**Kick-off: palletizing robot for the national food reserve**

The national food reserve agency is putting out a framework tender for its depots, where crews still stack cartons, crates and sacks by hand. It needs a four-axis palletizing robot arm that takes goods from a conveyor and builds pallets on either side. We plan for 120 a year.

What the tender asks:
- It carries 200 kg at the flange, hand included, and the load stays level wherever the arm goes.
- The flange works from 1,150 to 2,200 mm from the turning axis, and from 600 to 2,400 mm above the floor. Body and hand each turn through 270 degrees.
- It makes 400 cycles an hour. In a cycle it picks, raises the load 1.2 m, makes a quarter turn, lowers 1.2 m, and returns the same way. Goods land within 1 mm of the taught point.
- It runs two shifts a day, with 20,000 hours before the main drives need overhaul.
- The robot weighs no more than 1,400 kg without its cabinet. The depots' trucks carry no more.
- Pedestal and floor fixings stay inside a 1,200 mm square.
- Halls are dry but full of carton dust.
- Supply is 400 V three-phase, 6.5 kW, and air at 0.6 MPa. The control cabinet stands apart.
- Hands are swapped automatically. The changer fits a flange to ISO 9409-1-125-6-M10.
- Safety follows ISO 10218-1. Turning, reaching and lifting each need a mechanical stop that halts the full load at full speed. A power cut must leave the load hanging where it is.
- Depot mechanics do the upkeep with hand tools, and buy wearing parts from catalogues.

We are a machine builder used to heavy plate and machining. No dies or press tools will be made for this robot.

---

**Where the 200 kg goes**

The flange needs a window 1,050 mm deep and 1,800 mm high. An ordinary jointed arm would carry 200 × 9.81 × 2.2 = 4.3 kN m at its shoulder from the payload alone, all day, through a large reducer. Straight slides avoid that, but need 1.8 m of vertical guide and a boom that sticks out behind when it draws in.

I take a third way: two short slides inside the turning body, and a pantograph that enlarges their strokes. Pin D slides horizontally, pin A vertically, and the wrist moves 6 times as far as D and 5 times as far as A, the other way. The payload stays at one height while D moves, so the reach drive doesn't lift it.

The ratio is a compromise. At 4 : 1 the lift slide needs 1,800 / 3 = 600 mm and the body grows. At 8 : 1 an error of the reach slider shows eightfold at the wrist, and the payload pulls 40% harder on the lift. At 6 : 1 the brief needs 175 and 360 mm. I give 250 and 450, of which limit switches take 8 mm at each end.

With cranks of 240 and 280 mm, the ratio sets the main links: 1,200 mm from D to the elbow, 1,400 mm from elbow to wrist, 1,440 mm for the rear arm.

**Lifting without a counterweight**

Payload and an estimated 47 kg of wrist pull the lift slider up with 247 × 9.81 × 5 = 12.1 kN. The arms bring that to about 17 kN. The rear arm sweeps the middle of the body, so a single central screw has no room, and one screw at the side would rack the slider with 17 × 0.22 = 3.7 kN m in every cycle. I use two 40 × 10 ball screws, 220 mm each side of the middle, both belted to one 4.4 kW motor. It gives 28.4 × 40/24 × 0.88 × 2π / 0.01 = 26 kN continuously and 48 kN at peak.

Four angular-contact bearings at its foot hold each screw down, in tension. If one belt or screw fails the other holds the arm, and a tie plate across the rail bars takes the racking. At rest the load turns the motor back with 14 N m against a 43 N m brake, so I leave out a balancer.

As that brake is the only one on the lift, the controller is to test it each shift; cabinet and control program aren't in the model yet. With the hand empty, the motor pushes 28 N m against the closed brake in the load's direction, twice what the full load does. If the brake slips, the robot doesn't start.

While anyone works on the belts or under the arm, two M20 screws lock the slider. With the side covers off, they are moved from their parking threads to threads just above the slider's edge, one in each side plate, and the slider is eased up against them. The flange then hangs 1.15 m above the floor. Each screw bears 8.5 kN and bends with 8,500 × 24 / 540 = 380 MPa, where it yields at 640. If only one touches, it sees 760 MPa, so both must be ordered in class 10.9, which yields at 900.

**Reaching while turning**

At 126 degrees a second and 2.2 m out, payload and wrist pull outward, and the reach slider feels 247 × 2.2² × 2.2 × 6 = 15.8 kN. The 1.8 kW motor gives 9.5 kN continuously and 23 kN at peak through its own 40 × 10 screw. That covers a quarter turn, but not constant turning at full reach. Two 20 mm ribs carry the screw's thrust from the front wall to the turntable.

The slew uses a hollow cycloidal reducer, because the cables must rise through its middle. A 2.9 kW motor drives it through a 30 : 120 gear pair, and gives 18.6 × 4 × 35.61 × 0.8 = 2.1 kN m, 5.1 at peak. The reducer is rated at 3,136 N m, so its supplier must confirm the starting peaks. Its own main bearings carry the body.

**Keeping the load level**

The wrist axis stands 155 mm ahead of its pin, which makes 247 × 9.81 × 0.155 = 376 N m of tipping. A fifth motor could hold that, but it would add mass where it counts five- and sixfold. Two parallelogram rods and an elbow triangle do it without a drive.

The rods are 35 × 4 mm tube. The longer one buckles at π² × 210,000 × 47,600 / 1,400² = 50 kN, against an estimated 14 kN at the drives' peak. A 30 × 2.5 mm tube would buckle at π² × 210,000 × 20,600 / 1,400² = 21.8 kN, and that margin of 1.6 is too thin for struts that keep the load from tipping. The lower rod passes the triangle's cast face with 2 mm to spare, so each casting is gauged there. The rods' ends have right- and left-hand threads, so turning a tube trims the level without steps. A 750 W motor and an 81 : 1 reducer turn the hand with 155 N m, 460 at peak.

**Arms, pivots and frame**

The front and rear arms are forked at both ends and hollow between. That suits sand casting in A356-T6: patterns and core boxes serve 120 a year, and both cheeks of each fork are bored in line. The slew bends the forks sideways, so each wall runs out into the cheeks in half an ellipse. I estimate ±45 MPa there, where I allow ±60.

The forearm is a plain tapered box, so it is welded from 5 mm S355. Beside the elbow hub it is about 224 mm deep and payload and wrist bend it with 2,423 N × 1,340 mm / 216,000 mm³ = 15 MPa at rest. Stiffness sets its depth.

Each main pivot has a 45 mm pin, 32009 taper bearings in pairs, and seals. Shims set the preload, as play here would show at the wrist.

The body is bolted plate: 15 mm sides, 20 mm wall and shelf, and a turntable 24 mm thick at its seat. The pieces across it are milled to one width. The frame is set true, and its dowel holes are then reamed through both pieces, which saves a large machining set-up but makes the pieces a set. The side covers are vacuum-formed ABS, which needs only a simple mould. The pedestal is a 640 mm square column of 6 mm sheet, welded to a foot and a machined top plate.

Motors, reducers, screws, size 35 rails, bearings, belts, seals and the changer are bought.

**Stopping a runaway**

Behind each slider two dogs meet a pair of aluminium tubes at either end of the travel, which crush at about 30 kN each. Over 20 mm a pair takes 2 × 30 × 20 = 1,200 J. I estimate 940 J from the reach. A falling lift would bring 1,190 J and leave only 10 J in hand, so the two tubes that catch it are 10 mm longer. Over 30 mm they take 2 × 30 × 30 = 1,800 J, against 1,190 + 17 × 10 = 1,360 J. These sums count on the limit switches to cut the drives. Otherwise the reach motor adds up to 23 × 20 = 460 J, too much for its tubes, and lift motor and load push 48 + 17 = 65 kN against 60. Before release the switch circuit must be shown to fail safe, or the tubes made stronger. The slew dog meets a soft steel pin, which should absorb about 4.8 kJ by bending. Tubes and pin are renewed after a crash.

**Cables and order of building**

Cables enter a box on the pedestal, hang in a loop that takes the twist, and rise through an 88 mm bore. Outside the body they run in conduits with slack at the elbow. The wrist encoder's cable crosses the lift stroke in an energy chain, and the length that flexes there has a coupling at each end, so it is renewed alone. Three air hoses and a signal lead loop down to the changer.

The pedestal is anchored first, then come base, reducer and stop. The frame follows, then the reach screw and slider, the lift slider with the rear arm already pinned on, the lift screws, front arm, forearm, rods, and the wrist as a bench-built unit. Lift belts go on from below through a hatch. Nuts, carriages and most pivots have grease nipples. The triangle is greased with its cap off.

**Check against the brief**

- Payload 200 kg: met on drive forces; the slew reducer's peaks are to be confirmed, the castings' fatigue is to be tested, and the first ones X-rayed.
- Level load: met by the two parallelograms.
- Reach: met, 1,028 to 2,432 mm between the switches.
- Height: met, 513 to 2,683 mm.
- Turning: met, 330 degrees for body and hand.
- 400 cycles an hour: to be tested. Four strokes at 1.5 m/s and 4 m/s² take 4.7 s. Two quarter turns at 2.2 m take about 2.8 s. That leaves 1.5 s of the 9 for gripping. The slew runs near its peak all through the loaded turn. Over the cycle that turn alone comes to 5.1 × √(1.4 / 9) = 2.0 kN m of the continuous 2.1, so the motor's heating must be worked out with the return turn, and may call for a larger motor.
- Within 1 mm: to be tested. It allows 0.17 mm at the reach slider.
- 20,000 hours: to be tested. The lift nuts reach (86 / 8.5)³ = 1,036 million turns, or 27,000 hours at 38,400 turns an hour. Bearings and reducers need their suppliers' figures.
- Mass: to be weighed. A like robot for 200 kg weighs about 1,150 kg.
- Floor square: met, 970 mm on the floor and 1,005 with the junction box.
- Dust: partly met. Bearings are sealed and carriages wiped, but the rods' spherical ends are bare and should be ordered with seals, and the 260 mm slot for the arms stays open above screws and rails. Bellows have no room, as a crash leaves only 4 mm between the reach nut and its tail block. The ball nuts have wipers inside both ends; how nuts and carriages wear in carton dust is to be tested. If they wear too fast, the slot needs brush strips, which aren't drawn.
- Supply: 400 V met; 6.5 kW missed at the peaks, the mean to be tested. The loaded slew takes up to 5.1 × 2.2 / 0.8 = 14 kW as it nears full speed, so the cabinet must store energy for it, or the turns slow down and cost cycle time. Raising at full speed takes 17 × 0.3 / 0.88 = 5.8 kW, above the lift motor's rated 4.4 kW, so it must stay short. The motors' ratings add up to 9.85 kW, so moves that overlap may need limiting.
- Air and changer flange: met, with six M10 on a 125 mm circle.
- Mechanical stops: fitted on all three axes, to be tested. The lift tubes that catch the fall have 1,800 - 1,360 = 440 J in hand by estimate, and want a drop test first. ISO 10218-1 as a whole is to be assessed together with the cabinet.
- Power cut: met by the arm at rest, with three times the holding torque, though on a single lift brake. The controller is to test that brake each shift, and two screws lock the lift slider while anyone works on the belts or under the arm. The hand must keep its grip by itself. A load caught moving runs on until the brake has stopped it; how far is to be tested.
- Upkeep: partly met. Bearings, belts, seals and rails come from catalogues. The ball screws' ends are machined to order, slew gears, crash tubes and stop pin come from us, and a damaged frame plate needs its dowel holes reamed afresh. Will the agency accept screws and gears from our own parts list?

design.py (build123d, millimetres) builds the pieces and their assembly, and ends with product, the parts list, where each made piece names the folder of its shop programs. Its other words: bodies: what moves as one, the first standing still; joins: how the copies of a body hold; joints: a tree, each at 0 in the pose drawn; stops: copies that meet at the end of a range; loops: pins that close a linkage; couples: gears, screws, belts and cables; cables: drawn only; order: each copy with the way it comes from, and how far; show: about six seconds of the product at work; stands: false if it is held, hung or bolted down; mounted: what a wall, door or bench holds; carries: the load of its use; yearly: how many are made in a year; spec: the ratings, loads, sizes and flows of such a product; drives: what moves each axis; tools: tool points with their payload; unit: two parts of one bought reducer or screw; tolerances: datums, sizes and fits that matter, by piece. Part 1 of 5:

FILE: design.py
"""Four-axis palletizing robot, 200 kg: two screw-driven sliders in a slewing body work a 6 : 1 pantograph arm."""

from contextlib import contextmanager
from functools import cache
from math import acos, asin, atan2, cos, degrees, dist, pi, radians, sin, sqrt, tan
from typing import NamedTuple

from build123d import *


UP, DOWN, FRONT, REAR, NEAR, FAR = (0, 0, 1), (0, 0, -1), (-1, 0, 0), (1, 0, 0), (0, -1, 0), (0, 1, 0)
STANDING = (Align.CENTER, Align.CENTER, Align.MIN)
HANGING = (Align.CENTER, Align.CENTER, Align.MAX)


# ---------------------------------------------------------------- drawing aids

def polar(r, angle, centre=(0, 0)):
    return centre[0] + r * cos(radians(angle)), centre[1] + r * sin(radians(angle))


def ring_of(r, count, first=0, centre=(0, 0)):
    return [polar(r, first + 360 * k / count, centre) for k in range(count)]


def grid(xs, ys):
    return [(x, y) for x in xs for y in ys]


def on(z, points):
    return [(x, y, z) for x, y in points]


def plus(a, b):
    return a[0] + b[0], a[1] + b[1]


def side(at=(0, 0), angle=0, y=0):
    """A place in the arm's plane: X and Y as in the side view, Z toward the near side."""
    return Plane.XZ.location * Pos(*at, -y) * Rot(0, 0, angle)


class Eye(NamedTuple):
    """A boss that an outline runs round."""
    x: float
    y: float
    r: float


def course(corners, closed=True):
    """The straight runs [start, end, heading] through corners (x, y), rounded corners (x, y, r) and eyes."""
    def reach(corner):
        return corner.r if isinstance(corner, Eye) else 0

    runs = []
    for a, b in zip(corners, [*corners[1:], *corners[:closed]]):
        way = degrees(atan2(b[1] - a[1], b[0] - a[0]) - asin((reach(b) - reach(a)) / dist(a[:2], b[:2])))
        runs.append([polar(reach(a), way - 90, a), polar(reach(b), way - 90, b), way])
    for before, corner, after in list(zip([runs[-1], *runs], corners, runs))[not closed:]:
        if len(corner) > 2 and not isinstance(corner, Eye):
            back = corner[2] * abs(tan(radians(after[2] - before[2]) / 2))
            before[1], after[0] = polar(-back, before[2], corner), polar(back, after[2], corner)
    return runs


def joined(runs, closed):
    edges = [Edge.make_line(a, b) for a, b, _ in runs]
    for (_, end, way), (start, _, _) in zip(runs, [*runs[1:], *runs[:closed]]):
        if dist(end, start) > 1e-6:
            edges.append(Edge.make_tangent_arc(end, polar(1, way), start))
    return edges


def outline(*corners):
    """A face of lines and arcs, anticlockwise."""
    face = Face(Wire(joined(course(corners), True)))
    return face if face.normal_at().Z > 0 else -face


def square(width, height, r=0, at=(0, 0)):
    return outline(*[(*plus(at, (sx * width / 2, sy * height / 2)), *[r] * (r > 0)) for sx, sy in ((-1, -1), (1, -1), (1, 1), (-1, 1))])


def disc(d, at=(0, 0)):
    return Face(Wire.make_circle(d / 2, Plane((*at, 0))))


def slot(d, play, at, angle):
    return outline(Eye(*polar(-play, angle, at), d / 2), Eye(*polar(play, angle, at), d / 2))


def mirrored(*corners):
    """Corners on the +Y side, from +X to -X, completed about the X axis."""
    return [*corners, *[(c[0], -c[1], *c[2:]) for c in reversed(corners)]]


def octagon(size, corner):
    a, b = size / 2, size / 2 - corner
    return outline(*mirrored((a, b), (b, a), (-b, a), (-a, b)))


class Strip(NamedTuple):
    """Sheet bent along a path in XY; the metal lies to the left of the path, its width along Z."""
    path: list
    t: float
    width: float

    def section(self):
        runs = course(self.path, False)
        back = [(polar(self.t, way + 90, a), polar(self.t, way + 90, b), way) for a, b, way in runs]
        ends = [Edge.make_line(runs[0][0], back[0][0]), Edge.make_line(runs[-1][1], back[-1][1])]
        return Face(Wire(joined(runs, False) + joined(back, False) + ends))


def chamfered(profile):
    """A turned profile of (diameter, z) or (diameter, z, chamfer) as plain (radius, z) corners."""
    corners, out = [Vector(p[0] / 2, p[1]) for p in profile], []
    for k, (p, corner) in enumerate(zip(profile, corners)):
        cut = [corner + (corners[j % len(corners)] - corner).normalized() * p[2] for j in (k - 1, k + 1)] if len(p) > 2 else [corner]
        out += [(round(v.X, 4), round(v.Y, 4)) for v in cut]
    return out


def section(profile):
    return Face(Wire.make_polygon([(r, 0, z) for r, z in chamfered(profile)]))


def turned(profile, *holes):
    with BuildPart() as part:
        revolve(section(profile), Axis.Z)
        drill(*holes)
    return part.part


def plate(face, t, *holes, windows=(), z=0):
    with BuildPart() as part:
        extrude(Pos(0, 0, z) * face, t, dir=UP)
        for window in windows:
            extrude(Pos(0, 0, z) * window, t, dir=UP, mode=Mode.SUBTRACT)
        drill(*holes)
    return part.part


def bent(strip, *holes):
    with BuildPart() as part:
        extrude(strip.section(), strip.width / 2, dir=UP, both=True)
        drill(*holes)
    return part.part


# ---------------------------------------------------------------- holes

PITCH = {3: 0.5, 4: 0.7, 5: 0.8, 6: 1, 8: 1.25, 10: 1.5, 12: 1.75, 16: 2, 20: 2.5}
CLEARANCE = {3: 3.4, 4: 4.5, 5: 5.5, 6: 6.6, 8: 9, 10: 11, 12: 13.5, 16: 17.5, 20: 24}
COUNTERBORE = {6: 11, 8: 15, 10: 18, 12: 20, 16: 26}
CORE_DRILL = {4: 3.3, 5: 4.2, 8: 6.8, 12: 10.2}
LEAD_IN, SEAT_CUT, FIXTURE_D = 1, 1, 6.6  # chamfer of bores; depth of a seat that is milled into a plate; holes that hold a plate on the machine
EDGE_BREAK = 0.4  # cut edges that a hand meets are chamfered by so much, or tumbled; this isn't drawn
NIPPLE_STUD, GREASE_DEPTH, GREASE_WAY_D = 5.5, 7, 3  # a nipple's stud, its thread, and the drilling that leads on from it


class Holes(NamedTuple):
    """Like holes: their mouths, the way these face, and how they are made (drilled, tapped, reamed or bored)."""
    kind: str
    at: list
    out: tuple
    d: float
    depth: float
    through: bool = False
    pitch: float = 0
    sink: tuple = (0, 0)

    @property
    def core(self):
        return CORE_DRILL[self.d] if self.d in CORE_DRILL and self.pitch == PITCH[self.d] else self.d - self.pitch

    @property
    def drilled_to(self):
        return self.depth if self.through else self.depth + {"tapped": 3 * self.pitch, "reamed": 0.6}.get(self.kind, 0)

    def mouths(self):
        return [Plane(p, z_dir=self.out).location for p in self.at]

    def from_behind(self):
        """The same through holes, made from their other end."""
        return self._replace(at=[tuple(Vector(p) - Vector(self.out) * self.depth) for p in self.at], out=tuple(-v for v in self.out))

    def seats(self):
        return [mouth * Pos(0, 0, -self.sink[1]) for mouth in self.mouths()]

    def threads(self):
        return [{"male": False, "d": self.d, "pitch": self.pitch, "from": list(p), "to": list(Vector(p) - Vector(self.out) * self.depth)} for p in self.at]


def tapped(at, out, m, depth, through=False, pitch=0):
    return Holes("tapped", at, out, m, depth, through, pitch or PITCH[m])


def passing(at, out, m, depth, sink=0):
    return Holes("drilled", at, out, CLEARANCE[m], depth, True, sink=(COUNTERBORE[m], sink) if sink else (0, 0))


def drilled(at, out, d, depth, through=True):
    return Holes("drilled", at, out, d, depth, through)


def reamed(at, out, d, depth, through=False):
    return Holes("reamed", at, out, d, depth, through)


def bored(at, out, d, depth, through=False):
    return Holes("bored", at, out, d, depth, through)


def grease_hole(centre, r, angle, depth=GREASE_DEPTH, through=False):
    """A nipple's thread, M8 x 1, in the rim of a round boss that stands along z."""
    return tapped([(*polar(r, angle, centre), centre[2])], (*polar(1, angle), 0), 8, depth, through, 1)


class ORing(NamedTuple):
    """Its groove squeezes the cord by 23%, and is filled to 77%."""
    bore: float
    cord: float

    @property
    def width(self):
        return self.cord * 4 / 3

    @property
    def depth(self):
        return round(0.77 * self.cord, 2)

    def shaft_groove(self, d, seat, z):
        """Corners for a rising profile: a groove about z in a shaft d, which goes into a bore of the size seat."""
        floor = seat - 2 * self.depth
        return [(d, z - self.width / 2), (floor, z - self.width / 2), (floor, z + self.width / 2), (d, z + self.width / 2)]

    def face_groove(self):
        """The groove in a face that looks to +z."""
        mean = self.bore + self.cord
        return Pos(0, 0, -self.depth) * turned(ring_profile(mean - self.width, mean + self.width, self.depth))


def ring_profile(bore, d, length, *edge):
    return [(bore, 0, *edge), (d, 0, *edge), (d, length, *edge), (bore, length, *edge)]


def fixture(t, points, z=0):
    return drilled(on(z + t, points), UP, FIXTURE_D, t)


def drill(*tables):
    for holes in tables:
        r, depth = holes.d / 2, holes.depth
        wall = [(r + LEAD_IN, 0), (r, -LEAD_IN)] if holes.kind == "bored" else [(r, 0)]
        if holes.sink[1]:
            wall = [(holes.sink[0] / 2, 0), (holes.sink[0] / 2, -holes.sink[1]), (r, -holes.sink[1])]
        wall.append((r, -depth))
        if holes.drilled_to > depth:
            pilot = holes.core / 2 if holes.kind == "tapped" else r - 0.1
            wall += [(pilot, -depth), (pilot, -holes.drilled_to)]
        cutter = Solid.revolve(Face(Wire.make_polygon([(x, 0, z) for x, z in [(0, 0), *wall, (0, wall[-1][1])]])), 360, Axis.Z)
        add([mouth * cutter for mouth in holes.mouths()], mode=Mode.SUBTRACT)


# ---------------------------------------------------------------- the linkage
# Pins: A on the lift slider, B on the rear arm, C at the forearm's tail, D on the reach slider, E at the elbow, F at the wrist.

RATIO, AB, CE = 6, 240, 280
AC, CF = RATIO * AB, RATIO * CE
DE, EF = AC - AB, CF - CE
LIFT_X, REACH_Z = 177, 1720  # the lines on which A and D slide
ARM_ANGLE, FOREARM_ANGLE, SLEW_ANGLE = 80, 6, 15
REACH_ENDS, LIFT_ENDS, TURN = (-240, 10), (1475, 1925), 330  # D's x, A's z, slew and wrist
OVERTRAVEL, FALL_EXTRA = 20, 10  # either slider can run so far on into its buffers before anything else meets; a falling load has so much more
UPPER_CRANK, LOWER_CRANK = (-150, 135), (130, 95)  # the levelling rods' pins, from E
WRIST_OFFSET = 155

A = (LIFT_X, REACH_Z - AB * sin(radians(ARM_ANGLE)) + CE * sin(radians(FOREARM_ANGLE)))
B, C = polar(AB, ARM_ANGLE, A), polar(AC, ARM_ANGLE, A)
D, E, F = polar(-CE, FOREARM_ANGLE, B), polar(-CE, FOREARM_ANGLE, C), polar(-CF, FOREARM_ANGLE, C)

# ---------------------------------------------------------------- pedestal

SOLE_T, SOLE_SIZE, SOLE_X = 25, (200, 650, 8), 385
FOOT, FOOT_CORNER, FOOT_T, FOOT_OPENING = 830, 75, 20, 540
FOOT_BOLT_X, FOOT_BOLT_Y, ANCHOR_X, ANCHOR_Y = 370, (-280, -100, 100, 280), 450, (-270, 0, 270)
COLUMN, COLUMN_R, COLUMN_T = 640, 80, 6
TOP, TOP_T, TOP_Z, BASE_D, BASE_PILOT = 670, 24, 1050, 660, 520
FOOT_Z = SOLE_T + FOOT_T
COLUMN_H = TOP_Z - TOP_T - FOOT_Z
COLUMN_Z = FOOT_Z + COLUMN_H / 2
BASE_BOLTS = ring_of(310, 12, 15)
LABEL, LABEL_T, LABEL_AT = (86, 56, 4), 1.5, (-105, -358)
LABEL_SCREWS = [(-35, 0), (35, 0)]
GUARD, GUARD_LENGTH, GUARD_WALL, GUARD_Y = 40, 730, 3, -460
TAB, TAB_T, TAB_X, TAB_Y = (70, 100, 8), 6, 275, -480
DOOR, DOOR_T, DOOR_Z, DOOR_OPENING = (420, 560, 20), 3, 130, (340, 480, 40)  # on the far side
DOOR_SCREWS = grid((-192, 192), (-250, 0, 250))
BOX, BOX_R, BOX_T, BOX_H, BOX_FLOOR_T, BOX_Z = 200, 27, 3, 90, 8, 916
RIM_W, LID_SEAL = 12, (10, 3, 2)  # a rim welded to wall and column carries the lid's seal: its width, free and squeezed height
BOX_POST = BOX_H + BOX_T + LID_SEAL[2]
BOX_X = -(COLUMN + BOX) / 2
BOX_POSTS = grid((-78, 70), (-78, 78))
BOX_DUCT = (44, BOX_Z + 53, 80)  # the cables' way into the column: y, z, diameter
BOARD, BOARD_T, BOARD_AT, BOARD_POST = (110, 70), 1.6, (-10, -34), 10
BOARD_SCREWS = grid((-50, 50), (-30, 30))
BOARD_PLUGS = {"cabinet": (6, 28), "reach switch": (40, 18), "lift switch": (40, 8), "valves": (34, -4)}

SOLE_HOLES = tapped(on(SOLE_T, grid([FOOT_BOLT_X - SOLE_X], FOOT_BOLT_Y)), UP, 20, SOLE_T, True)
SOLE_ANCHOR_HOLES = passing(on(SOLE_T, grid([ANCHOR_X - SOLE_X], ANCHOR_Y)), UP, 16, SOLE_T)
SOLE_FIXTURE = fixture(SOLE_T, grid((-70, 10), (-190, 190)))  # under the foot
FOOT_HOLES = passing(on(FOOT_T, grid((-FOOT_BOLT_X, FOOT_BOLT_X), FOOT_BOLT_Y)), UP, 20, FOOT_T)
FOOT_LABEL_HOLES = tapped(on(FOOT_T, [plus(LABEL_AT, p) for p in LABEL_SCREWS]), UP, 4, 10)
LABEL_HOLES = passing(on(LABEL_T, LABEL_SCREWS), UP, 4, LABEL_T)
TAB_HOLES = passing([(0, -28, TAB_T)], UP, 12, TAB_T)
COLUMN_HALF = Strip([(-COLUMN / 2, 0), (-COLUMN / 2, -COLUMN / 2, COLUMN_R), (COLUMN / 2, -COLUMN / 2, COLUMN_R), (COLUMN / 2, 0)], COLUMN_T, COLUMN_H)
COLUMN_DOOR_HOLES = tapped([(x, -COLUMN / 2, DOOR_Z + z) for x, z in DOOR_SCREWS], NEAR, 6, COLUMN_T, True)
COLUMN_DUCT = drilled([(COLUMN / 2, -BOX_DUCT[0], BOX_DUCT[1] - COLUMN_Z)], REAR, BOX_DUCT[2], COLUMN_T)
DOOR_HOLES = passing(on(DOOR_T, DOOR_SCREWS), UP, 6, DOOR_T)
TOP_SEAT, TOP_BORE = drilled([(0, 0, TOP_T + SEAT_CUT)], UP, BASE_D + 2, SEAT_CUT, False), bored([(0, 0, TOP_T)], UP, BASE_PILOT, TOP_T, True)
TOP_HOLES = tapped(on(TOP_T, BASE_BOLTS), UP, 16, TOP_T, True)
PLATE_FIXTURE = ring_of(385, 4, 45)  # foot and top plate share a fixture; in the foot its holes lie inside the column
FOOT_FIXTURE, TOP_FIXTURE = fixture(FOOT_T, PLATE_FIXTURE), fixture(TOP_T + SEAT_CUT, PLATE_FIXTURE)
BOX_WALL = Strip([(BOX / 2, BOX / 2), (-BOX / 2, BOX / 2, BOX_R), (-BOX / 2, -BOX / 2, BOX_R), (BOX / 2, -BOX / 2)], BOX_T, BOX_H)
SOCKETS = {"Power socket": (25, [(8, 68), (-12, 26), (26, 26)]), "Lift socket": (36, [(-62, 28)]), "Signal socket": (32, [(-36, 74)]),
           "Air inlet": (16, [(44, 60)])}  # under the box
BOX_EARTH_HOLES = tapped(on(BOX_FLOOR_T, [(62, 10), (62, 32)]), UP, 6, BOX_FLOOR_T, True)  # masked from paint
BOX_EARTH_STUD = tapped([(68, -30, 0)], DOWN, 6, BOX_FLOOR_T, True)  # for the cabinet's earth wire
BOX_DRAIN = drilled([(68, -55, BOX_FLOOR_T)], UP, 3, BOX_FLOOR_T)
BOX_POST_HOLES = tapped(on(BOX_FLOOR_T, BOX_POSTS), UP, 8, BOX_FLOOR_T, True)
BOARD_POST_HOLES = tapped(on(BOX_FLOOR_T, [plus(BOARD_AT, p) for p in BOARD_SCREWS]), UP, 3, BOX_FLOOR_T, True)
SOCKET_HOLES = [tapped(on(BOX_FLOOR_T, spots), UP, d, BOX_FLOOR_T, True, 1.5) for d, spots in SOCKETS.values()]
LID_HOLES = passing(on(BOX_T, BOX_POSTS), UP, 8, BOX_T)
BOARD_HOLES = drilled(on(BOARD_T, BOARD_SCREWS), UP, 3.2, BOARD_T)
HOLDER_AT = (-12, -20)
HOLDER_PEGS = drilled(on(BOARD_T, [plus(HOLDER_AT, (s * 23.4, -s * 6.2)) for s in (-1, 1)]), UP, 2.6, BOARD_T)  # of the cell's holder


def make_sole_plate():
    return plate(square(*SOLE_SIZE), SOLE_T, SOLE_HOLES, SOLE_ANCHOR_HOLES, SOLE_FIXTURE)


def foot_opening():
    return square(FOOT_OPENING, FOOT_OPENING, 50)


def make_foot():
    return plate(octagon(FOOT, FOOT_CORNER), FOOT_T, FOOT_HOLES, FOOT_LABEL_HOLES, FOOT_FIXTURE, windows=[foot_opening()])


def make_rating_plate():
    return plate(square(*LABEL), LABEL_T, LABEL_HOLES)


def make_guard_bar():
    with BuildPart() as bar:
        with BuildSketch(Plane.YZ):
            RectangleRounded(GUARD, GUARD, 2 * GUARD_WALL)
            RectangleRounded(GUARD - 2 * GUARD_WALL, GUARD - 2 * GUARD_WALL, GUARD_WALL, mode=Mode.SUBTRACT)
        extrude(amount=GUARD_LENGTH / 2, both=True)
    return bar.part


def make_guard_tab():
    return plate(square(*TAB), TAB_T, TAB_HOLES)


def make_near_column():
    return bent(COLUMN_HALF)


def make_far_column():
    with BuildPart() as half:
        add(bent(COLUMN_HALF, COLUMN_DOOR_HOLES, COLUMN_DUCT))
        with BuildSketch(Plane.XZ.offset(COLUMN / 2)):
            with Locations((0, DOOR_Z)):
                RectangleRounded(*DOOR_OPENING)
        extrude(amount=-COLUMN_T, mode=Mode.SUBTRACT)
    return half.part


def make_door():
    return plate(square(*DOOR), DOOR_T, DOOR_HOLES)


def top_plan():
    return square(TOP, TOP, COLUMN_R + (TOP - COLUMN) / 2)


def make_top_plate():
    return plate(top_plan(), TOP_T + SEAT_CUT, TOP_SEAT, TOP_BORE, TOP_HOLES, TOP_FIXTURE)


def box_plan():
    return outline(*BOX_WALL.path)


def make_box_wall():
    return bent(BOX_WALL)


def make_box_floor():
    return plate(box_plan(), BOX_FLOOR_T, BOX_POST_HOLES, BOARD_POST_HOLES, BOX_EARTH_HOLES, BOX_EARTH_STUD, BOX_DRAIN, *SOCKET_HOLES)


def rim_opening():
    return square(BOX - 2 * RIM_W, BOX - 2 * RIM_W, 8)


def make_box_rim():
    return plate(box_plan(), BOX_T, windows=[rim_opening()])


def lid_plan():
    return outline(*[(min(x, BOX / 2 - 1), *rest) for x, *rest in BOX_WALL.path])


def make_lid_seal():
    width, height, _ = LID_SEAL
    inside = BOX - 2 * RIM_W + 1
    return plate(square(inside + 2 * width, inside + 2 * width, BOX_R - 1), height, windows=[square(inside, inside, 10)])


def make_box_lid():
    return plate(lid_plan(), BOX_T, LID_HOLES)


def make_board():
    return plate(square(*BOARD), BOARD_T, BOARD_HOLES, HOLDER_PEGS)


# ---------------------------------------------------------------- servo motors

class Motor(NamedTuple):
    """A flange-mounted AC servo: its face lies on z = 0, the shaft points to +z, the plugs to +y."""
    name: str
    side: float
    spigot: float
    circle: float
    bolt: int
    flange: float
    shaft: float
    stub: float
    stator: float
    brake: float
    encoder: float
    kg: float

    def bolts(self, at=(0, 0)):
        return ring_of(self.circle / 2, 4, 45, at)

    def holes(self):
        return passing(on(-self.flange, self.bolts()), DOWN, self.bolt, self.flange)

    def end_hole(self):
        return end_hole(self.stub, 8 if self.shaft > 20 else 6)

    def plugs(self):
        return [(0, self.side * 0.7, -self.stator - self.brake / 2), (0, self.side * 0.5, -self.stator - self.brake - self.encoder / 2)]


SLEW_MOTOR = Motor("AC servo motor 2.9 kW 400 V 18.6 Nm, thermal protector, 24 V brake, absolute encoder, shaft seal", 180, 114.3, 200, 12, 18, 35, 79, 125, 55, 45, 19.5)
LIFT_MOTOR = Motor("AC servo motor 4.4 kW 400 V 28.4 Nm, thermal protector, 24 V brake 43 Nm, absolute encoder", 180, 114.3, 200, 12, 18, 35, 79, 150, 55, 40, 23.5)
REACH_MOTOR = Motor("AC servo motor 1.8 kW 400 V 11.5 Nm, thermal protector, 24 V brake, absolute encoder", 130, 110, 145, 8, 12, 24, 58, 120, 50, 40, 11)
WRIST_MOTOR = Motor("AC servo motor 750 W 400 V 2.39 Nm, thermal protector, 24 V brake, absolute encoder, shaft seal", 80, 70, 90, 6, 8, 19, 35, 85, 35, 25, 3.4)
SHOULDER = 4  # a motor shaft's shoulder stands so far from the flange
KEYS = {19: (6, 6, 3.5, 22), 24: (8, 7, 4, 28), 25: (8, 7, 4, 40), 35: (10, 8, 5, 50)}  # DIN 6885 by shaft: width, height, depth in the shaft, length


def keyway_top(shaft):
    return shaft / 2 - KEYS[shaft][2] + KEYS[shaft][1] + 0.3


def keyway(shaft):
    """The keyway of a hub, on +x."""
    return square(keyway_top(shaft), KEYS[shaft][0], at=(keyway_top(shaft) / 2, 0))


def key_place(shaft, end):
    """Where the key lies in a shaft that ends at z = end."""
    return Plane((shaft / 2 - KEYS[shaft][2], 0, end - (KEYS[shaft][3] / 2 + 4) * (1 if end > 0 else -1)), x_dir=UP, z_dir=REAR).location


def end_hole(end, m=8):
    return tapped([(0, 0, end)], UP if end > 0 else DOWN, m, 2.5 * m)


# ---------------------------------------------------------------- slew drive

BASE_FLANGE, BASE_FLOOR, BASE_SPIGOT, BASE_H, BASE_RING = 25, 22, 8, 110, (366, 464)
BASE_RIBS, RIB_T, RIB_TO = range(30, 360, 60), 16, 292
SLEW_RATIO, SLEW_PILOT, CASE_D, CASE_H, SLEW_H, OUTPUT_D, HOLLOW = 35.61, 380, 450, 24, 96, 340, 112
CASE_BOLTS = ring_of(208, 16, 11.25)
OUTPUT_BOLTS = [polar(135, group + step) for group in (0, 120, 240) for step in (-21, -7, 7, 21)]
OUTPUT_DOWELS = [polar(135, 60), polar(135, 180)]
MODULE, PINION_TEETH, GEAR_TEETH, BACKLASH = 2, 30, 120, 0.1
GEAR_SPAN = MODULE * (PINION_TEETH + GEAR_TEETH) / 2
GEAR_Z, GEAR_T, GEAR_BORE, GEAR_BOLTS = 44, 26, 130, ring_of(76, 6)
PINION_FACE, PINION_HUB = 30, 50
PINION_H = SLEW_MOTOR.stub + 1 - SHOULDER
SLEW_MOTOR_AT = (0, GEAR_SPAN)
TUBE_D, TUBE_BORE, TUBE_FLANGE, TUBE_FLANGE_T, TUBE_LENGTH, TUBE_SEAL = 100, 88, 140, 12, 220, (100, 120, 12)
TUBE_BOLTS = ring_of(62, 4, 45)
# The slew's stop is a soft steel pin, pressed into a steel block. Struck 59 mm above the block, it bends at 110 kN, and takes the 4.8 kJ of the loaded arm
# at full reach and speed within 11 degrees of slew. The block's tenon stands between two pads of the base, and two of the base's screws hold it down to the top plate
# (80 kN on one of them); after a crash it is drawn out sideways, under the body, and renewed with its pin. Narrower limits are set in the safety controller.
STOP_RADIUS, STOP_D, STOP_H, STOP_SLEEVE = 282, 45, 86, (60, 80)
STOP_T, STOP_HALF, STOP_EAR, STOP_TENON, STOP_NECK = 80, 108, 40, (70, 10), 58
STOP_PAD_Z, STOP_PAD = 37, (72, 80)
STOP_BOLTS = [p for p in BASE_BOLTS if p[0] < -STOP_RADIUS]
STOP_SOCKET = BASE_H - STOP_PAD_Z + STOP_TENON[1]
DOG = (50, 50, 36)
ZERO_AT, ZERO_BOSS_D = polar(255, 210), 30  # in the middle of the range, a gauge pin drops through the turntable into a boss of the base
# Grease goes in at the floor's nipples; air and old grease leave at the top, through the reducer's output, the turntable and a relief valve.
VENT_AT, VENT_D, VENT_RING = polar(135, 300), 10, ORing(18, 3)
SLEW_MOTOR_RING, SLEW_CASE_RING, TUBE_RING = ORing(125, 3), ORing(375, 3), ORing(107, 3)  # with the tube's seal they shut the gears' grease in
SLEW_MOTOR_SEAT = Plane((*SLEW_MOTOR_AT, -BASE_SPIGOT), z_dir=DOWN).location
TUBE_COLLAR, TUBE_RING_Z, CASE_RING_Z = 14, -6, -8
TABLE_Z = TOP_Z + BASE_H + SLEW_H

BASE_FLANGE_HOLES = passing(on(BASE_FLANGE + 3, [p for p in BASE_BOLTS if p not in STOP_BOLTS]), UP, 16, BASE_FLANGE + 3, 4)
BASE_BORE = bored([(0, 0, BASE_H)], UP, SLEW_PILOT, 20)  # H7, like the wrist reducer's seat: both are gauged, and brought to size with the cutter's offset
BASE_CASE_HOLES = tapped(on(BASE_H, CASE_BOLTS), UP, 12, 24)
BASE_STOP_HOLES = passing(on(STOP_PAD_Z, STOP_BOLTS), UP, 16, STOP_PAD_Z)
BASE_ZERO_HOLE = reamed([(*ZERO_AT, BASE_H)], UP, 10, 15)
BASE_SEAL_HOLES = tapped(on(-BASE_SPIGOT, ring_of(TUBE_SEAL[1] / 2 + 8.5, 2)), DOWN, 8, 17)  # two large washers keep the tube's seal in
BASE_UNDER_HOLES = [bored([(0, 0, -BASE_SPIGOT)], DOWN, TUBE_SEAL[1], TUBE_SEAL[2]), drilled([(0, 0, -BASE_SPIGOT)], DOWN, TUBE_D + 6, BASE_SPIGOT + BASE_FLOOR),
                    drilled([(*SLEW_MOTOR_AT, -BASE_SPIGOT)], DOWN, 72, BASE_SPIGOT + BASE_FLOOR + 8, False), bored([(*SLEW_MOTOR_AT, -BASE_SPIGOT)], DOWN, SLEW_MOTOR.spigot, 5)]
BASE_MOTOR_HOLES = tapped(on(-BASE_SPIGOT, SLEW_MOTOR.bolts(SLEW_MOTOR_AT)), DOWN, 12, 20)
GREASE_HOLES = tapped(on(-BASE_SPIGOT, ring_of(GEAR_SPAN, 3, 30)), DOWN, 8, BASE_SPIGOT + BASE_FLOOR, True, 1)
GEAR_PROFILE = [(GEAR_BORE, 0, 1), (MODULE * (GEAR_TEETH + 2), 0), (MODULE * (GEAR_TEETH + 2), GEAR_T), (GEAR_BORE, GEAR_T, 1)]
GEAR_HOLES = passing(on(0, GEAR_BOLTS), DOWN, 8, GEAR_T)
PINION_PROFILE = [(SLEW_MOTOR.shaft, 0, 1), (PINION_HUB, 0, 1), (PINION_HUB, PINION_H - PINION_FACE), (MODULE * (PINION_TEETH + 2), PINION_H - PINION_FACE),
                  (MODULE * (PINION_TEETH + 2), PINION_H), (SLEW_MOTOR.shaft, PINION_H, 1)]
TUBE_PROFILE = [(TUBE_BORE, -TUBE_LENGTH, 1), (TUBE_D, -TUBE_LENGTH, 2), (TUBE_D, -TUBE_COLLAR), (HOLLOW - 0.1, -TUBE_COLLAR, 1),
                *TUBE_RING.shaft_groove(HOLLOW - 0.1, HOLLOW, TUBE_RING_Z), (HOLLOW - 0.1, 0), (TUBE_FLANGE - 0.15, 0, 0.5), (TUBE_FLANGE - 0.15, TUBE_FLANGE_T, 1), (TUBE_BORE, TUBE_FLANGE_T, 3)]
TUBE_HOLES = passing(on(TUBE_FLANGE_T, TUBE_BOLTS), UP, 6, TUBE_FLANGE_T)
STOP_PROFILE = [(0, -STOP_SOCKET), (STOP_D + 0.05, -STOP_SOCKET, 1), (STOP_D + 0.05, STOP_H, 1), (0, STOP_H)]
STOP_FLANK = [(STOP_TENON[0] / 2 - 0.05, -STOP_TENON[1]), (STOP_TENON[0] / 2 - 0.05, 0), (STOP_HALF, 0), (STOP_HALF, STOP_EAR), (STOP_NECK, STOP_EAR, 6), (STOP_NECK, BASE_H - STOP_PAD_Z)]
STOP_PLAN = [*STOP_FLANK, *[(-x, *rest) for x, *rest in reversed(STOP_FLANK)]]
STOP_BORE = bored([(0, BASE_H - STOP_PAD_Z, STOP_T / 2)], FAR, STOP_D, STOP_SOCKET, True)
STOP_HOLES = passing([(y, STOP_EAR, x + STOP_RADIUS + STOP_T / 2) for x, y in STOP_BOLTS], FAR, 16, STOP_EAR)


def boss(at, d, foot, top):
    """A cast boss with draft, d across at its top."""
    with Locations(Plane((*at, foot), z_dir=(0, 0, top - foot)).location):
        Cone(d / 2 + abs(top - foot) * tan(radians(3)), d / 2, abs(top - foot), align=STANDING)


def stop_pads():
    """They end inside the flange's rim; their inner flanks are milled to the width of the tenon."""
    pads = [square(*STOP_PAD, 10, (-STOP_RADIUS - 2, s * (STOP_TENON[0] + STOP_PAD[1] - 6) / 2)) & disc(BASE_D - 6) for s in (-1, 1)]
    return [Pos(0, 0, STOP_PAD_Z) * pad.face() for pad in pads]


@cache
def base_casting():
    """A dish: flange, gear room with its ring wall, ribs, the pads of the slew stop and the boss for the zero."""
    with BuildPart() as base:
        with BuildSketch(Plane.XZ) as wall:
            Polygon((0, -BASE_SPIGOT), (BASE_PILOT / 2 - 0.05, -BASE_SPIGOT), (BASE_PILOT / 2 - 0.05, 0), (BASE_D / 2, 0), (BASE_D / 2 - 1, BASE_FLANGE),
                    (BASE_RING[1] / 2 + 6, BASE_FLANGE), (BASE_RING[1] / 2, BASE_H), (BASE_RING[0] / 2 + 4, BASE_H), (BASE_RING[0] / 2 + 1, BASE_FLOOR), (0, BASE_FLOOR), align=None)
            fillet(wall.vertices().filter_by(lambda v: v.X > 0 and v.Y in (BASE_FLANGE, BASE_FLOOR)), 6)
        revolve(axis=Axis.Z)
        for angle in BASE_RIBS:
            foot = Plane.XY.offset(BASE_FLANGE - 1) * Rot(0, 0, angle) * square(RIB_TO - 215, RIB_T, 6, ((RIB_TO + 215) / 2, 0))
            crest = Plane.XY.offset(BASE_H - 8) * Rot(0, 0, angle) * square(24, RIB_T - 4, 4, (229, 0))
            loft([foot, crest], ruled=True)
        for face in stop_pads():
            extrude(face, BASE_FLANGE - 1 - STOP_PAD_Z, taper=-2)
        boss(ZERO_AT, ZERO_BOSS_D, BASE_FLANGE - 1, BASE_H)
    return base.part


def make_base():
    with BuildPart() as base:
        add(base_casting())
        with Locations((-STOP_RADIUS - 2, 0, STOP_PAD_Z - STOP_TENON[1] - 1)):
            Box(STOP_PAD[0] + 2, STOP_TENON[0], 2 * STOP_TENON[1], align=STANDING, mode=Mode.SUBTRACT)
        drill(BASE_FLANGE_HOLES, BASE_BORE, BASE_CASE_HOLES, BASE_STOP_HOLES, BASE_ZERO_HOLE, *BASE_UNDER_HOLES, BASE_SEAL_HOLES, BASE_MOTOR_HOLES, GREASE_HOLES)
        add(SLEW_MOTOR_SEAT * SLEW_MOTOR_RING.face_groove(), mode=Mode.SUBTRACT)
    return base.part


def tooth_gaps(teeth):
    """The gaps of an involute spur gear, 20 degrees; a tooth stands on +x."""
    pitch_r = MODULE * teeth / 2
    base_r, root_r, tip_r = pitch_r * cos(radians(20)), pitch_r - 1.25 * MODULE, pitch_r + MODULE + 0.3

    def half_gap(r):
        roll = acos(min(base_r / r, 1))
        return degrees((pi * MODULE / 2 + BACKLASH) / (2 * pitch_r) + tan(roll) - roll - (tan(radians(20)) - radians(20)))

    foot = root_r + 0.35 * MODULE
    radii = [foot + (tip_r - foot) * k / 4 for k in range(5)]
    land = half_gap(foot) - degrees(0.25 * MODULE / root_r)
    edges = [Edge.make_line(polar(root_r, -land), polar(root_r, land)), Edge.make_line(polar(tip_r, -half_gap(tip_r)), polar(tip_r, half_gap(tip_r)))]
    for s in (-1, 1):
        edges += [Edge.make_tangent_arc(polar(root_r, s * land), (0, s), polar(foot, s * half_gap(foot))), Edge.make_spline([Vector(polar(r, s * half_gap(r))) for r in radii])]
    return [Rot(0, 0, 360 * (k + 0.5) / teeth) * Face(Wire(edges)) for k in range(teeth)]


def make_centre_gear():
    with BuildPart() as gear:
        add(turned(GEAR_PROFILE, GEAR_HOLES))
        extrude(tooth_gaps(GEAR_TEETH), GEAR_T, dir=UP, mode=Mode.SUBTRACT)
    return gear.part


def make_pinion():
    with BuildPart() as pinion:
        add(turned(PINION_PROFILE))
        extrude([*tooth_gaps(PINION_TEETH), keyway(SLEW_MOTOR.shaft)], PINION_H, dir=UP, mode=Mode.SUBTRACT)
    return pinion.part


def make_cable_tube():
    return turned(TUBE_PROFILE, TUBE_HOLES)


def make_stop_pin():
    return turned(STOP_PROFILE)


def make_stop_block():
    return plate(outline(*STOP_PLAN), STOP_T, STOP_BORE, STOP_HOLES)


def make_slew_dog():
    return plate(square(*DOG[:2]), DOG[2])


# ---------------------------------------------------------------- rails, ball screws and belts

RAIL_Y, RAIL_W, RAIL_H, RAIL_PITCH, REACH_RAIL, LIFT_RAIL = 220, 34, 29, 80, 530, 750  # profile rail, size 35
CARRIAGE, CARRIAGE_BOLTS = (112, 70, 55), grid((-25, 25), (-25, 25))
REACH_CARRIAGES, LIFT_CARRIAGES = (-75, 42), (-30, 100)  # along the travel, from the slider's pin
SLIDER_T, PIN_H = 29, 90  # plate 30, ground on both sides
CARRIAGE_STEP, LAND_Y, LAND_PLAY = 5, RAIL_Y - CARRIAGE[1] / 2, 1  # the far carriages bear on a shoulder; the near ones follow their rail, and are tightened last
SCREW_D, LEAD, JOURNAL, REACH_END, LIFT_END = 40, 10, 30, 24, 25
NUT_D, NUT_LENGTH, NUT_FLANGE, NUT_FLATS, NUT_FLANGE_T = 63, 76, 93, 70, 14  # DIN 69051-5, six circuits
NUT_BOLTS = [polar(39, s * angle) for s in (-1, 1) for angle in (15, 45, 135, 165)]
NUT_SEAT = NUT_D + 1  # each nut centres itself on its screw before its flange is tightened
SCREW_BEARING, LIFT_TAIL_BEARING = (JOURNAL, 62, 16), (20, 42, 12)  # 7206 and 6206; 6004
# The rear arm sweeps the middle, so the lift has a screw on each side, each with its own belt. They share the arm's 17 kN and don't rack the slider;
REACH_THRUST, LIFT_THRUST = 2, 4
THRUST_Z, PULLEY_Z, BELT_Z = 3, 22, 26  # from the face that carries housing and motor
LIFT_PULLEY_Z, LIFT_PULLEY_H, LIFT_BELTS_Z = 32, 49, (35, 58)
REACH_SCREW_Z, LIFT_SCREW_AT = 1540, (212, 220)
LIFT_SCREWS = [(LIFT_SCREW_AT[0], s * LIFT_SCREW_AT[1]) for s in (1, -1)]
BELT_PITCH, BELT_T, BELT_PLAY = 8, 2.6, 3  # HTD 8M; the motors slide in slots to tension it
REACH_TEETH, REACH_BELT, REACH_SPAN, REACH_MOTOR_Y = (24, 36), 30, 199.4, 160  # belt 640-8M-30
LIFT_TEETH, LIFT_BELT, LIFT_SPAN = (24, 40), 20, 291.3  # two belts 840-8M-20
REACH_MOTOR_AT = (REACH_MOTOR_Y, -sqrt(REACH_SPAN ** 2 - REACH_MOTOR_Y ** 2))  # on the front wall, from the screw
LIFT_MOTOR_AT = (LIFT_SCREW_AT[0] + sqrt(LIFT_SPAN ** 2 - LIFT_SCREW_AT[1] ** 2), 0)
REACH_PLATE_Z, LIFT_BACK_X = REACH_Z - PIN_H - SLIDER_T, LIFT_X + PIN_H + SLIDER_T  # the sliders' faces toward the rails
REACH_SEAT_Z = REACH_PLATE_Z + CARRIAGE_STEP - CARRIAGE[2]
LIFT_SEAT_X = LIFT_BACK_X - CARRIAGE_STEP + CARRIAGE[2]
REACH_PLATE_X, LIFT_PLATE_X, SLIDER_Y = (-133, 85), (-90, 150), 255
REACH_NUT_X, REACH_NUT_T, LIFT_NUT_X, LIFT_NUT_T = -68, 70, 7, 56  # the nut blocks, from the slider's pin

# The end stops: two dogs behind each slider meet aluminium tubes, which crush at a steady 30 kN each and are renewed after a crash. Over the overtravel a pair takes 1200 J;
# at rated speed, with payload, screws and rotors, the reach brings 940 J at most.
# The falling lift, unbraked, brings 1360 J to its upper pair, which is longer and takes 1800 J.
BUFFER_D, BUFFER_H, BUFFER_WALL, BUFFER_FLOOR, BUFFER_LIP = 34, 45, 2, 6, 6  # the thinned lip starts the first fold
BUFFER_BORE, LONG_BUFFER_H = BUFFER_D - 2 * BUFFER_WALL, BUFFER_H + FALL_EXTRA
BUFFER_PROFILE, LONG_BUFFER_PROFILE = [[(CLEARANCE[8], 0), (BUFFER_D, 0, 0.5), (BUFFER_D, height), (BUFFER_BORE + BUFFER_WALL, height), (BUFFER_BORE, height - BUFFER_LIP),
                                        (BUFFER_BORE, BUFFER_FLOOR), (CLEARANCE[8], BUFFER_FLOOR)] for height in (BUFFER_H, LONG_BUFFER_H)]
BUFFER_Y, BUFFER_DROP = 162, REACH_PLATE_Z - REACH_SCREW_Z  # the tubes' axes, from the middle and from the slider's back
REACH_DOG, LIFT_DOG, DOG_W, DOG_H = (-110, -30), (-68, -8), 44, 80  # their two faces, from the slider's pin
DOG_BOLTS, DOG_DOWELS = [(-15, 0), (15, 0)], [(0, -12), (0, 12)]
DOG_HOLES = [tapped(on(0, DOG_BOLTS), UP, 16, 27), reamed(on(0, DOG_DOWELS), UP, 10, 14)]
# A buffer block lies against the inner face of a rail's bar, screwed through bar and side plate, and dowelled: x along the rail, y out from the bar, z from the screws' line.
BUFFER_BLOCK, BLOCK_RISE = (82, 50, 45), 4.5
BUFFER_BLOCK_BOLTS, BUFFER_BLOCK_DOWELS = (-18, 18), (-8, 8)

HOUSING_SPIGOT, HOUSING_BOLTS, CAP_BOLTS = 88, ring_of(56, 4, 45), ring_of(37.5, 6)
HOUSING_HOLES = passing(on(14, HOUSING_BOLTS), UP, 10, 14)
HOUSING_CAP_HOLES = tapped(on(-6, CAP_BOLTS), DOWN, 6, 14)
HOUSING_CAP_PROFILE = [(52, -14, 0.5), (87, -14, 0.5), (87, -6.3, 0.5), (61.9, -6.3), (61.9, THRUST_Z, 0.5), (52, THRUST_Z, 0.5)]  # it stands 0.3 off, and clamps the rings
HOUSING_CAP_PASSING = passing(on(-14, CAP_BOLTS), DOWN, 6, 7.7)


def rail_holes(length):
    count = (length - 40) // RAIL_PITCH
    return [((k - count / 2) * RAIL_PITCH, 0) for k in range(count + 1)]


def thrust_shoulder(bearings):
    return THRUST_Z + bearings * SCREW_BEARING[2]


REACH_SHOULDER, LIFT_SHOULDER = thrust_shoulder(REACH_THRUST), thrust_shoulder(LIFT_THRUST)
REACH_HOUSING_PROFILE = [(SCREW_BEARING[1], -6, 0.5), (HOUSING_SPIGOT - 0.04, -6, 1), (HOUSING_SPIGOT - 0.04, 0), (132, 0, 1), (132, 14, 1), (90, 14), (90, REACH_SHOULDER + 8, 2),
                         (52, REACH_SHOULDER + 8, 1), (52, REACH_SHOULDER), (SCREW_BEARING[1], REACH_SHOULDER)]
LIFT_HOUSING, LIFT_HOUSING_BOLTS = (100, 80, LIFT_SHOULDER + 8), grid((-40, 40), (-28, 28))
LIFT_HOUSING_BORES = [drilled([(0, 0, LIFT_HOUSING[2])], UP, 52, LIFT_HOUSING[2] - LIFT_SHOULDER), bored([(0, 0, 0)], DOWN, SCREW_BEARING[1], LIFT_SHOULDER)]
LIFT_HOUSING_HOLES = passing(on(LIFT_HOUSING[2], LIFT_HOUSING_BOLTS), UP, 10, LIFT_HOUSING[2])
RING_SEAT = 4  # a ring centres each lift housing on the shelf, and is faced to clamp the bearings
HOUSING_RING_PROFILE = ring_profile(52, SCREW_BEARING[1] - 0.05, RING_SEAT + THRUST_Z, 0.5)
LOCKNUT_SPACER = 14  # it brings each lift locknut's slots out under the shelf, for a socket or hook spanner
LOCKNUT_SPACER_PROFILE = ring_profile(JOURNAL + 0.1, 42, LOCKNUT_SPACER, 0.5)


def make_reach_housing():
    return turned(REACH_HOUSING_PROFILE, HOUSING_HOLES, HOUSING_CAP_HOLES)


def make_lift_housing():
    return plate(square(*LIFT_HOUSING[:2]), LIFT_HOUSING[2], *LIFT_HOUSING_BORES, LIFT_HOUSING_HOLES)


def make_housing_ring():
    return turned(HOUSING_RING_PROFILE)


def make_housing_cap():
    return turned(HOUSING_CAP_PROFILE, HOUSING_CAP_PASSING)


def make_locknut_spacer():
    return turned(LOCKNUT_SPACER_PROFILE)


def make_buffer():
    return turned(BUFFER_PROFILE)


def make_long_buffer():
    return turned(LONG_BUFFER_PROFILE)


def slider_dog(faces):
    return plate(square(faces[1] - faces[0], DOG_W), DOG_H, *DOG_HOLES, z=-DOG_H)


def make_reach_dog():
    return slider_dog(REACH_DOG)


def make_lift_dog():
    return slider_dog(LIFT_DOG)


# ---------------------------------------------------------------- body frame
# Turntable, front wall, cross bar and shelf are machined to one width. The side plates are screwed to them and to the rails' bars.
# The frame is set true and its screws are tightened; only then is each dowel's hole drilled and reamed, through both pieces in one pass.

TABLE_T, SIDE_Y, SIDE_T, WALL_T, BACK_X = 24, 262, 15, 20, 508
DECK_Z = TABLE_Z + TABLE_T
WALL_X = REACH_ENDS[0] + REACH_DOG[0] - BUFFER_H  # the front wall's inner face
SHELF_Z = LIFT_ENDS[0] + LIFT_DOG[0] - BUFFER_H  # the shelf's top
REACH_TAIL_X = REACH_ENDS[1] + OVERTRAVEL + REACH_NUT_X + NUT_LENGTH + 4
LIFT_TAIL_Z = LIFT_ENDS[1] + OVERTRAVEL + FALL_EXTRA + LIFT_PLATE_X[1]
TAIL_T, TAIL_H, LIFT_TAIL_H = 30, 72, SIDE_Y - LIFT_SCREW_AT[1]
REACH_RAIL_X, LIFT_RAIL_Z = -127, 1740
BLOCK_STATIONS = {rail: end + dog[1] + buffer + BUFFER_BLOCK[0] / 2 - middle  # the buffer blocks, from the rails' middles
                  for rail, end, dog, buffer, middle in ((REACH_RAIL, REACH_ENDS[1], REACH_DOG, BUFFER_H, REACH_RAIL_X), (LIFT_RAIL, LIFT_ENDS[1], LIFT_DOG, LONG_BUFFER_H, LIFT_RAIL_Z))}
BAR_W, BAR_T, BAR_SHOULDER = 69.5, 40, 5  # flat bar 70, ground on its back
CROSS_BAR_W, CROSS_BAR_T, CROSS_BAR_X, CROSS_BAR_Z = 100, 30, 37, REACH_SCREW_Z - TAIL_H
HATCH_T, HATCH_POST, HATCH_POSTS = 3, 80, [(300, -226), (300, 226), (420, -108), (420, 108)]
TIE_T, TIE_Y, TIE_BOLTS_Z, TIE_DOWEL_Z, TIE_POSTS_Z = 15, 245, (-340, -273, -120, -60), -200, -104  # heights from the lift rails' middle
NUT_PLATE, NUT_PLATE_T = 168, 12  # under the shelf, for the lift motor's screws
JACK, JACK_X, JACK_BOLTS = (20, 60, 16), 303, [(0, -20), (0, 20)]  # its screw pushes the nut plate back, and tensions both lift belts
COVER_POSTS = [(-380, 1440), (-200, 1335), (330, 1385), (150, 1900), (325, 2040)]  # x, z
NOSE_POSTS = [(-110, -100), (-110, 20), (110, 20)]  # on the front wall

BACK_SCREWS_Y, BACK_POSTS_Y = (-35, 35), (-105, 105)
LIFT_TAIL_BOLTS = (-36, 36)
REACH_TAIL_BOLTS = (-58, 58)
LIFTING_EYES = [(-285, 1615), (178, 1990)]  # x, z: four shackles lift the robot, with its covers off, the reach drawn in and the lift slider down
# For work on the belts or under the arm, an M20 screw in each side plate keeps the lift slider from rising: x, z of its working and its parking thread.
SLIDER_LOCK, LOCK_PARKING = (277, 1950), (-270, 1325)
THREAD_DEPTH, DOWEL_DEPTH = 23, 12
# The sliders' edges pass 2 mm before a limit switch at each end, which drops drives and brakes just short of the buffers: x, z.
SWITCH_LEAD, SWITCH_DROP = 8, 12
SWITCHES_AT = [*[(end + edge + s * SWITCH_LEAD, REACH_Z - PIN_H - SWITCH_DROP) for end, edge, s in zip(REACH_ENDS, REACH_PLATE_X, (1, -1))],
               *[(LIFT_X + PIN_H + SWITCH_DROP, end + edge + s * SWITCH_LEAD) for end, edge, s in zip(LIFT_ENDS, LIFT_PLATE_X, (1, -1))]]
# A rib on each side of the reach housing takes the screw's thrust, 25 kN at most, from the front wall to the turntable. The ribs' dowels are reamed at assembly.
RIB_Y, WALL_RIB_T = 78, 20
RIB_WALL_BOLTS, RIB_FOOT_BOLTS, RIB_DOWELS = (42, 14, -30, -80, -165), (-303, -278, -166, -138), (-240, -204)  # heights from the reach screw; x
# The wrist's encoder cable crosses the lift's stroke in an energy chain, which stands on the far side, between a bracket on the side plate and the lift plate.
CHAIN_R, CHAIN_D, CHAIN_Y, CHAIN_AXIS, CHAIN_STRAIGHT = 50, 22, 163, 12, 260  # bend, section, place, its axis above the seats of its ends, and the length of both legs
CHAIN_END, CHAIN_END_BOLTS, CHAIN_FIXED_Z, CHAIN_MOVING_X = (44, 26, 22), [(-3, 0), (13, 0)], 1768, 62
COUPLING, COUPLING_BOLTS, COUPLING_Z = (16, 56), [(-12, -14), (12, -14)], 1700
CHAIN_X, CHAIN_BRACKET_Z = LIFT_X + PIN_H - 2 * (CHAIN_AXIS + CHAIN_R), 1735
CHAIN_BRACKET_BOLTS = grid([CHAIN_X - 33], (1700, 1770))  # x, z


class Seam(NamedTuple):
    """A row of screws and dowels through a side plate: where it starts in the side view, its direction, and the places along it."""
    start: tuple
    angle: float
    m: int
    screws: tuple
    dowels: tuple

    def in_side(self, places):
        return [(*polar(k, self.angle, (self.start[0], self.start[1] - DECK_Z)), SIDE_T) for k in places]

    def in_edge(self, mouth, out):
        """The holes in the piece behind the side plate; mouth gives the point for each place."""
        return [tapped([mouth(k) for k in self.screws], out, self.m, THREAD_DEPTH), reamed([mouth(k) for k in self.dowels], out, 10, DOWEL_DEPTH)]


TABLE_SEAM = Seam((0, TABLE_Z + TABLE_T / 2), 0, 12, (-300, -240, -180, -100, -20, 40, 100, 130), (-270, 70))
WALL_SEAM = Seam((WALL_X - WALL_T / 2, REACH_SCREW_Z), 90, 10, (-155, -75, 5), (-115, -35))
SHELF_SEAM = Seam((0, SHELF_Z - WALL_T / 2), 0, 10, (130, 275, 345, 378), (152, 320))
CROSS_SEAM = Seam((CROSS_BAR_X, CROSS_BAR_Z - CROSS_BAR_T / 2), 0, 12, (-38, 0, 38), (-19, 19))
BAR_SEAMS = {REACH_RAIL: Seam((REACH_RAIL_X, REACH_SEAT_Z - BAR_T / 2), 0, 12, (-248, -80, 80, 248), (-150, 150)),
             LIFT_RAIL: Seam((LIFT_SEAT_X + BAR_T / 2, LIFT_RAIL_Z), 90, 12, (-345, -220, -80, 80, 220, 345), (-150, 150))}
FRAME_SEAMS = [TABLE_SEAM, WALL_SEAM, SHELF_SEAM, CROSS_SEAM]

# The turntable ends in a tongue between the lift belts, so that they go on from below; the hatch closes the rest.
TABLE_TONGUE = [(317, 33, 10), (150, 195, 30)]
TABLE_PLAN = mirrored(*TABLE_TONGUE, (150, SIDE_Y), (-318, SIDE_Y))
TABLE_HOLES = passing(on(TABLE_T, OUTPUT_BOLTS), UP, 16, TABLE_T)
TABLE_SEAT, TABLE_BORE = drilled([(0, 0, -SEAT_CUT)], DOWN, OUTPUT_D + 4, SEAT_CUT, False), bored([(0, 0, 0)], DOWN, TUBE_FLANGE, TABLE_T, True)
TABLE_PIN_HOLES = [reamed(on(0, OUTPUT_DOWELS), DOWN, 10, 14), reamed([(*ZERO_AT, TABLE_T)], UP, BASE_ZERO_HOLE.d, TABLE_T + SEAT_CUT, True)]
TABLE_RIB_HOLES = passing(on(-SEAT_CUT, grid(RIB_FOOT_BOLTS, (-RIB_Y, RIB_Y))), DOWN, 10, TABLE_T + SEAT_CUT, 12)
TABLE_RIB_DOWELS = reamed(on(-SEAT_CUT, grid(RIB_DOWELS, (-RIB_Y, RIB_Y))), DOWN, 10, TABLE_T + SEAT_CUT, True)
TABLE_VENT, VENT_SEAT = tapped([(*VENT_AT, TABLE_T)], UP, VENT_D, TABLE_T, True, 1), Plane((*VENT_AT, 0), z_dir=DOWN).location
TABLE_EARTH_HOLE = tapped([(-40, -200, TABLE_T)], UP, 6, 12)  # masked from paint
TABLE_FIXTURE = fixture(TABLE_T + SEAT_CUT, grid((-280, 115), (-200, 200)), -SEAT_CUT)
TABLE_EDGE_HOLES = [holes for s in (-1, 1) for holes in TABLE_SEAM.in_edge(lambda x: (x, s * SIDE_Y, TABLE_T / 2), (0, s, 0))]
HATCH_HALF = [(BACK_X - 4, 118, 5), (440, 118, 10), (440, 288, 15), (166, 288, 5), (166, 256, 3), (154, 256, 3), (154, 197, 26), (321, 35, 14)]
HATCH_PLAN = [*HATCH_HALF, *[(x, -y, r) for x, y, r in reversed(HATCH_HALF)]]
HATCH_HOLES = passing(on(0, HATCH_POSTS), DOWN, 8, HATCH_T)
SIDE_PLAN = [(-322, -25, 5), (160, -25, 5), (160, 58, 15), (400, 58, 5), (400, 830, 10), (350, 862, 10), (158, 862, 10), (105, 620, 100), (40, 285, 80), (-225, 285, 20), (-250, 372, 20),
             (-390, 360, 10), (-421, 285, 10), (-421, 85, 10)]
SIDE_WINDOWS = [[(-320, 85, 20), (-60, 85, 20), (-60, 195, 20), (-320, 195, 20)], [(150, 230, 30), (300, 230, 30), (300, 640, 30), (225, 640, 30), (150, 340, 60)]]
SIDE_POST_HOLES = tapped([(x, z - DECK_Z, SIDE_T) for x, z in COVER_POSTS], UP, 8, SIDE_T, True)
SIDE_TAIL_HOLES = passing([(LIFT_SCREW_AT[0] + x, LIFT_TAIL_Z + TAIL_T / 2 - DECK_Z, SIDE_T) for x in LIFT_TAIL_BOLTS], UP, 12, SIDE_T)
SIDE_SWITCH_HOLES = drilled([(x, z - DECK_Z, SIDE_T) for x, z in SWITCHES_AT], UP, 12.5, SIDE_T)
SIDE_EYES = drilled([(x, z - DECK_Z, SIDE_T) for x, z in LIFTING_EYES], UP, 30, SIDE_T)
SIDE_LOCK_HOLES, SIDE_PARKING_HOLES = [tapped([(x, z - DECK_Z, SIDE_T)], UP, 20, SIDE_T, True) for x, z in (SLIDER_LOCK, LOCK_PARKING)]
SIDE_SEAM_HOLES = {seam: [passing(seam.in_side(seam.screws), UP, seam.m, SIDE_T), reamed(seam.in_side(seam.dowels), UP, 10, SIDE_T, True)] for seam in [*FRAME_SEAMS, *BAR_SEAMS.values()]}
SIDE_BLOCK_HOLES = {rail: passing(seam.in_side([BLOCK_STATIONS[rail] + x for x in BUFFER_BLOCK_BOLTS]), UP, 16, SIDE_T) for rail, seam in BAR_SEAMS.items()}
SIDE_CHAIN_HOLES = tapped([(x, z - DECK_Z, SIDE_T) for x, z in CHAIN_BRACKET_BOLTS], UP, 6, SIDE_T, True)
SIDE_HOLES = [SIDE_POST_HOLES, SIDE_LOCK_HOLES, SIDE_PARKING_HOLES, SIDE_TAIL_HOLES, SIDE_SWITCH_HOLES, SIDE_CHAIN_HOLES, *SIDE_BLOCK_HOLES.values(), *[holes for pair in SIDE_SEAM_HOLES.values() for holes in pair]]
WALL_FOOT = -192
WALL_PLAN = [(-SIDE_Y, WALL_FOOT), (SIDE_Y, WALL_FOOT), (SIDE_Y, 25), (105, 66, 20), (-105, 66, 20), (-SIDE_Y, 25)]
WALL_BUFFER_HOLES = tapped(on(WALL_T, grid((-BUFFER_Y, BUFFER_Y), [0])), UP, 8, WALL_T, True)
WALL_RIB_HOLES = passing(on(0, grid((-RIB_Y, RIB_Y), RIB_WALL_BOLTS)), DOWN, 10, WALL_T)
RIB_TOP, RIB_HEEL, RIB_TOE = REACH_SCREW_Z + 55, -318, -122
RIB_PLAN = [(RIB_HEEL, DECK_Z), (RIB_TOE, DECK_Z), (RIB_TOE, DECK_Z + 90, 20), (WALL_X + 60, 1508, 30), (WALL_X + 60, RIB_TOP, 15), (WALL_X, RIB_TOP), (WALL_X, REACH_SCREW_Z + WALL_FOOT)]
RIB_WALL_HOLES = tapped([(WALL_X, REACH_SCREW_Z + z, WALL_RIB_T / 2) for z in RIB_WALL_BOLTS], FRONT, 10, THREAD_DEPTH)
RIB_FOOT_HOLES = [tapped([(x, DECK_Z, WALL_RIB_T / 2) for x in RIB_FOOT_BOLTS], NEAR, 10, 20), reamed([(x, DECK_Z, WALL_RIB_T / 2) for x in RIB_DOWELS], NEAR, 10, DOWEL_DEPTH)]
RIB_FIXTURE = fixture(WALL_RIB_T, [(-355, 1490), (-335, 1375), (-165, 1350)])
WALL_POST_HOLES = tapped(on(WALL_T, NOSE_POSTS), UP, 8, WALL_T, True)
WALL_SEAT = bored([(0, 0, WALL_T)], UP, HOUSING_SPIGOT, WALL_T, True)
WALL_HOLES = [tapped(on(WALL_T, HOUSING_BOLTS), UP, 10, WALL_T, True), WALL_BUFFER_HOLES, WALL_POST_HOLES, WALL_RIB_HOLES]
WALL_EDGE_HOLES = [holes for s in (-1, 1) for holes in WALL_SEAM.in_edge(lambda z: (s * SIDE_Y, z, WALL_T / 2), (s, 0, 0))]
SHELF_PLAN = mirrored((BACK_X, 100, 5), (395, 140, 20), (395, SIDE_Y), (115, SIDE_Y), (115, 170, 20), (255, 90, 30))
SHELF_BUFFER_HOLES = tapped(on(WALL_T, grid([LIFT_BACK_X + BUFFER_DROP], (-BUFFER_Y, BUFFER_Y))), UP, 8, WALL_T, True)
SHELF_POST_HOLES = tapped(on(0, HATCH_POSTS), DOWN, 8, WALL_T, True)
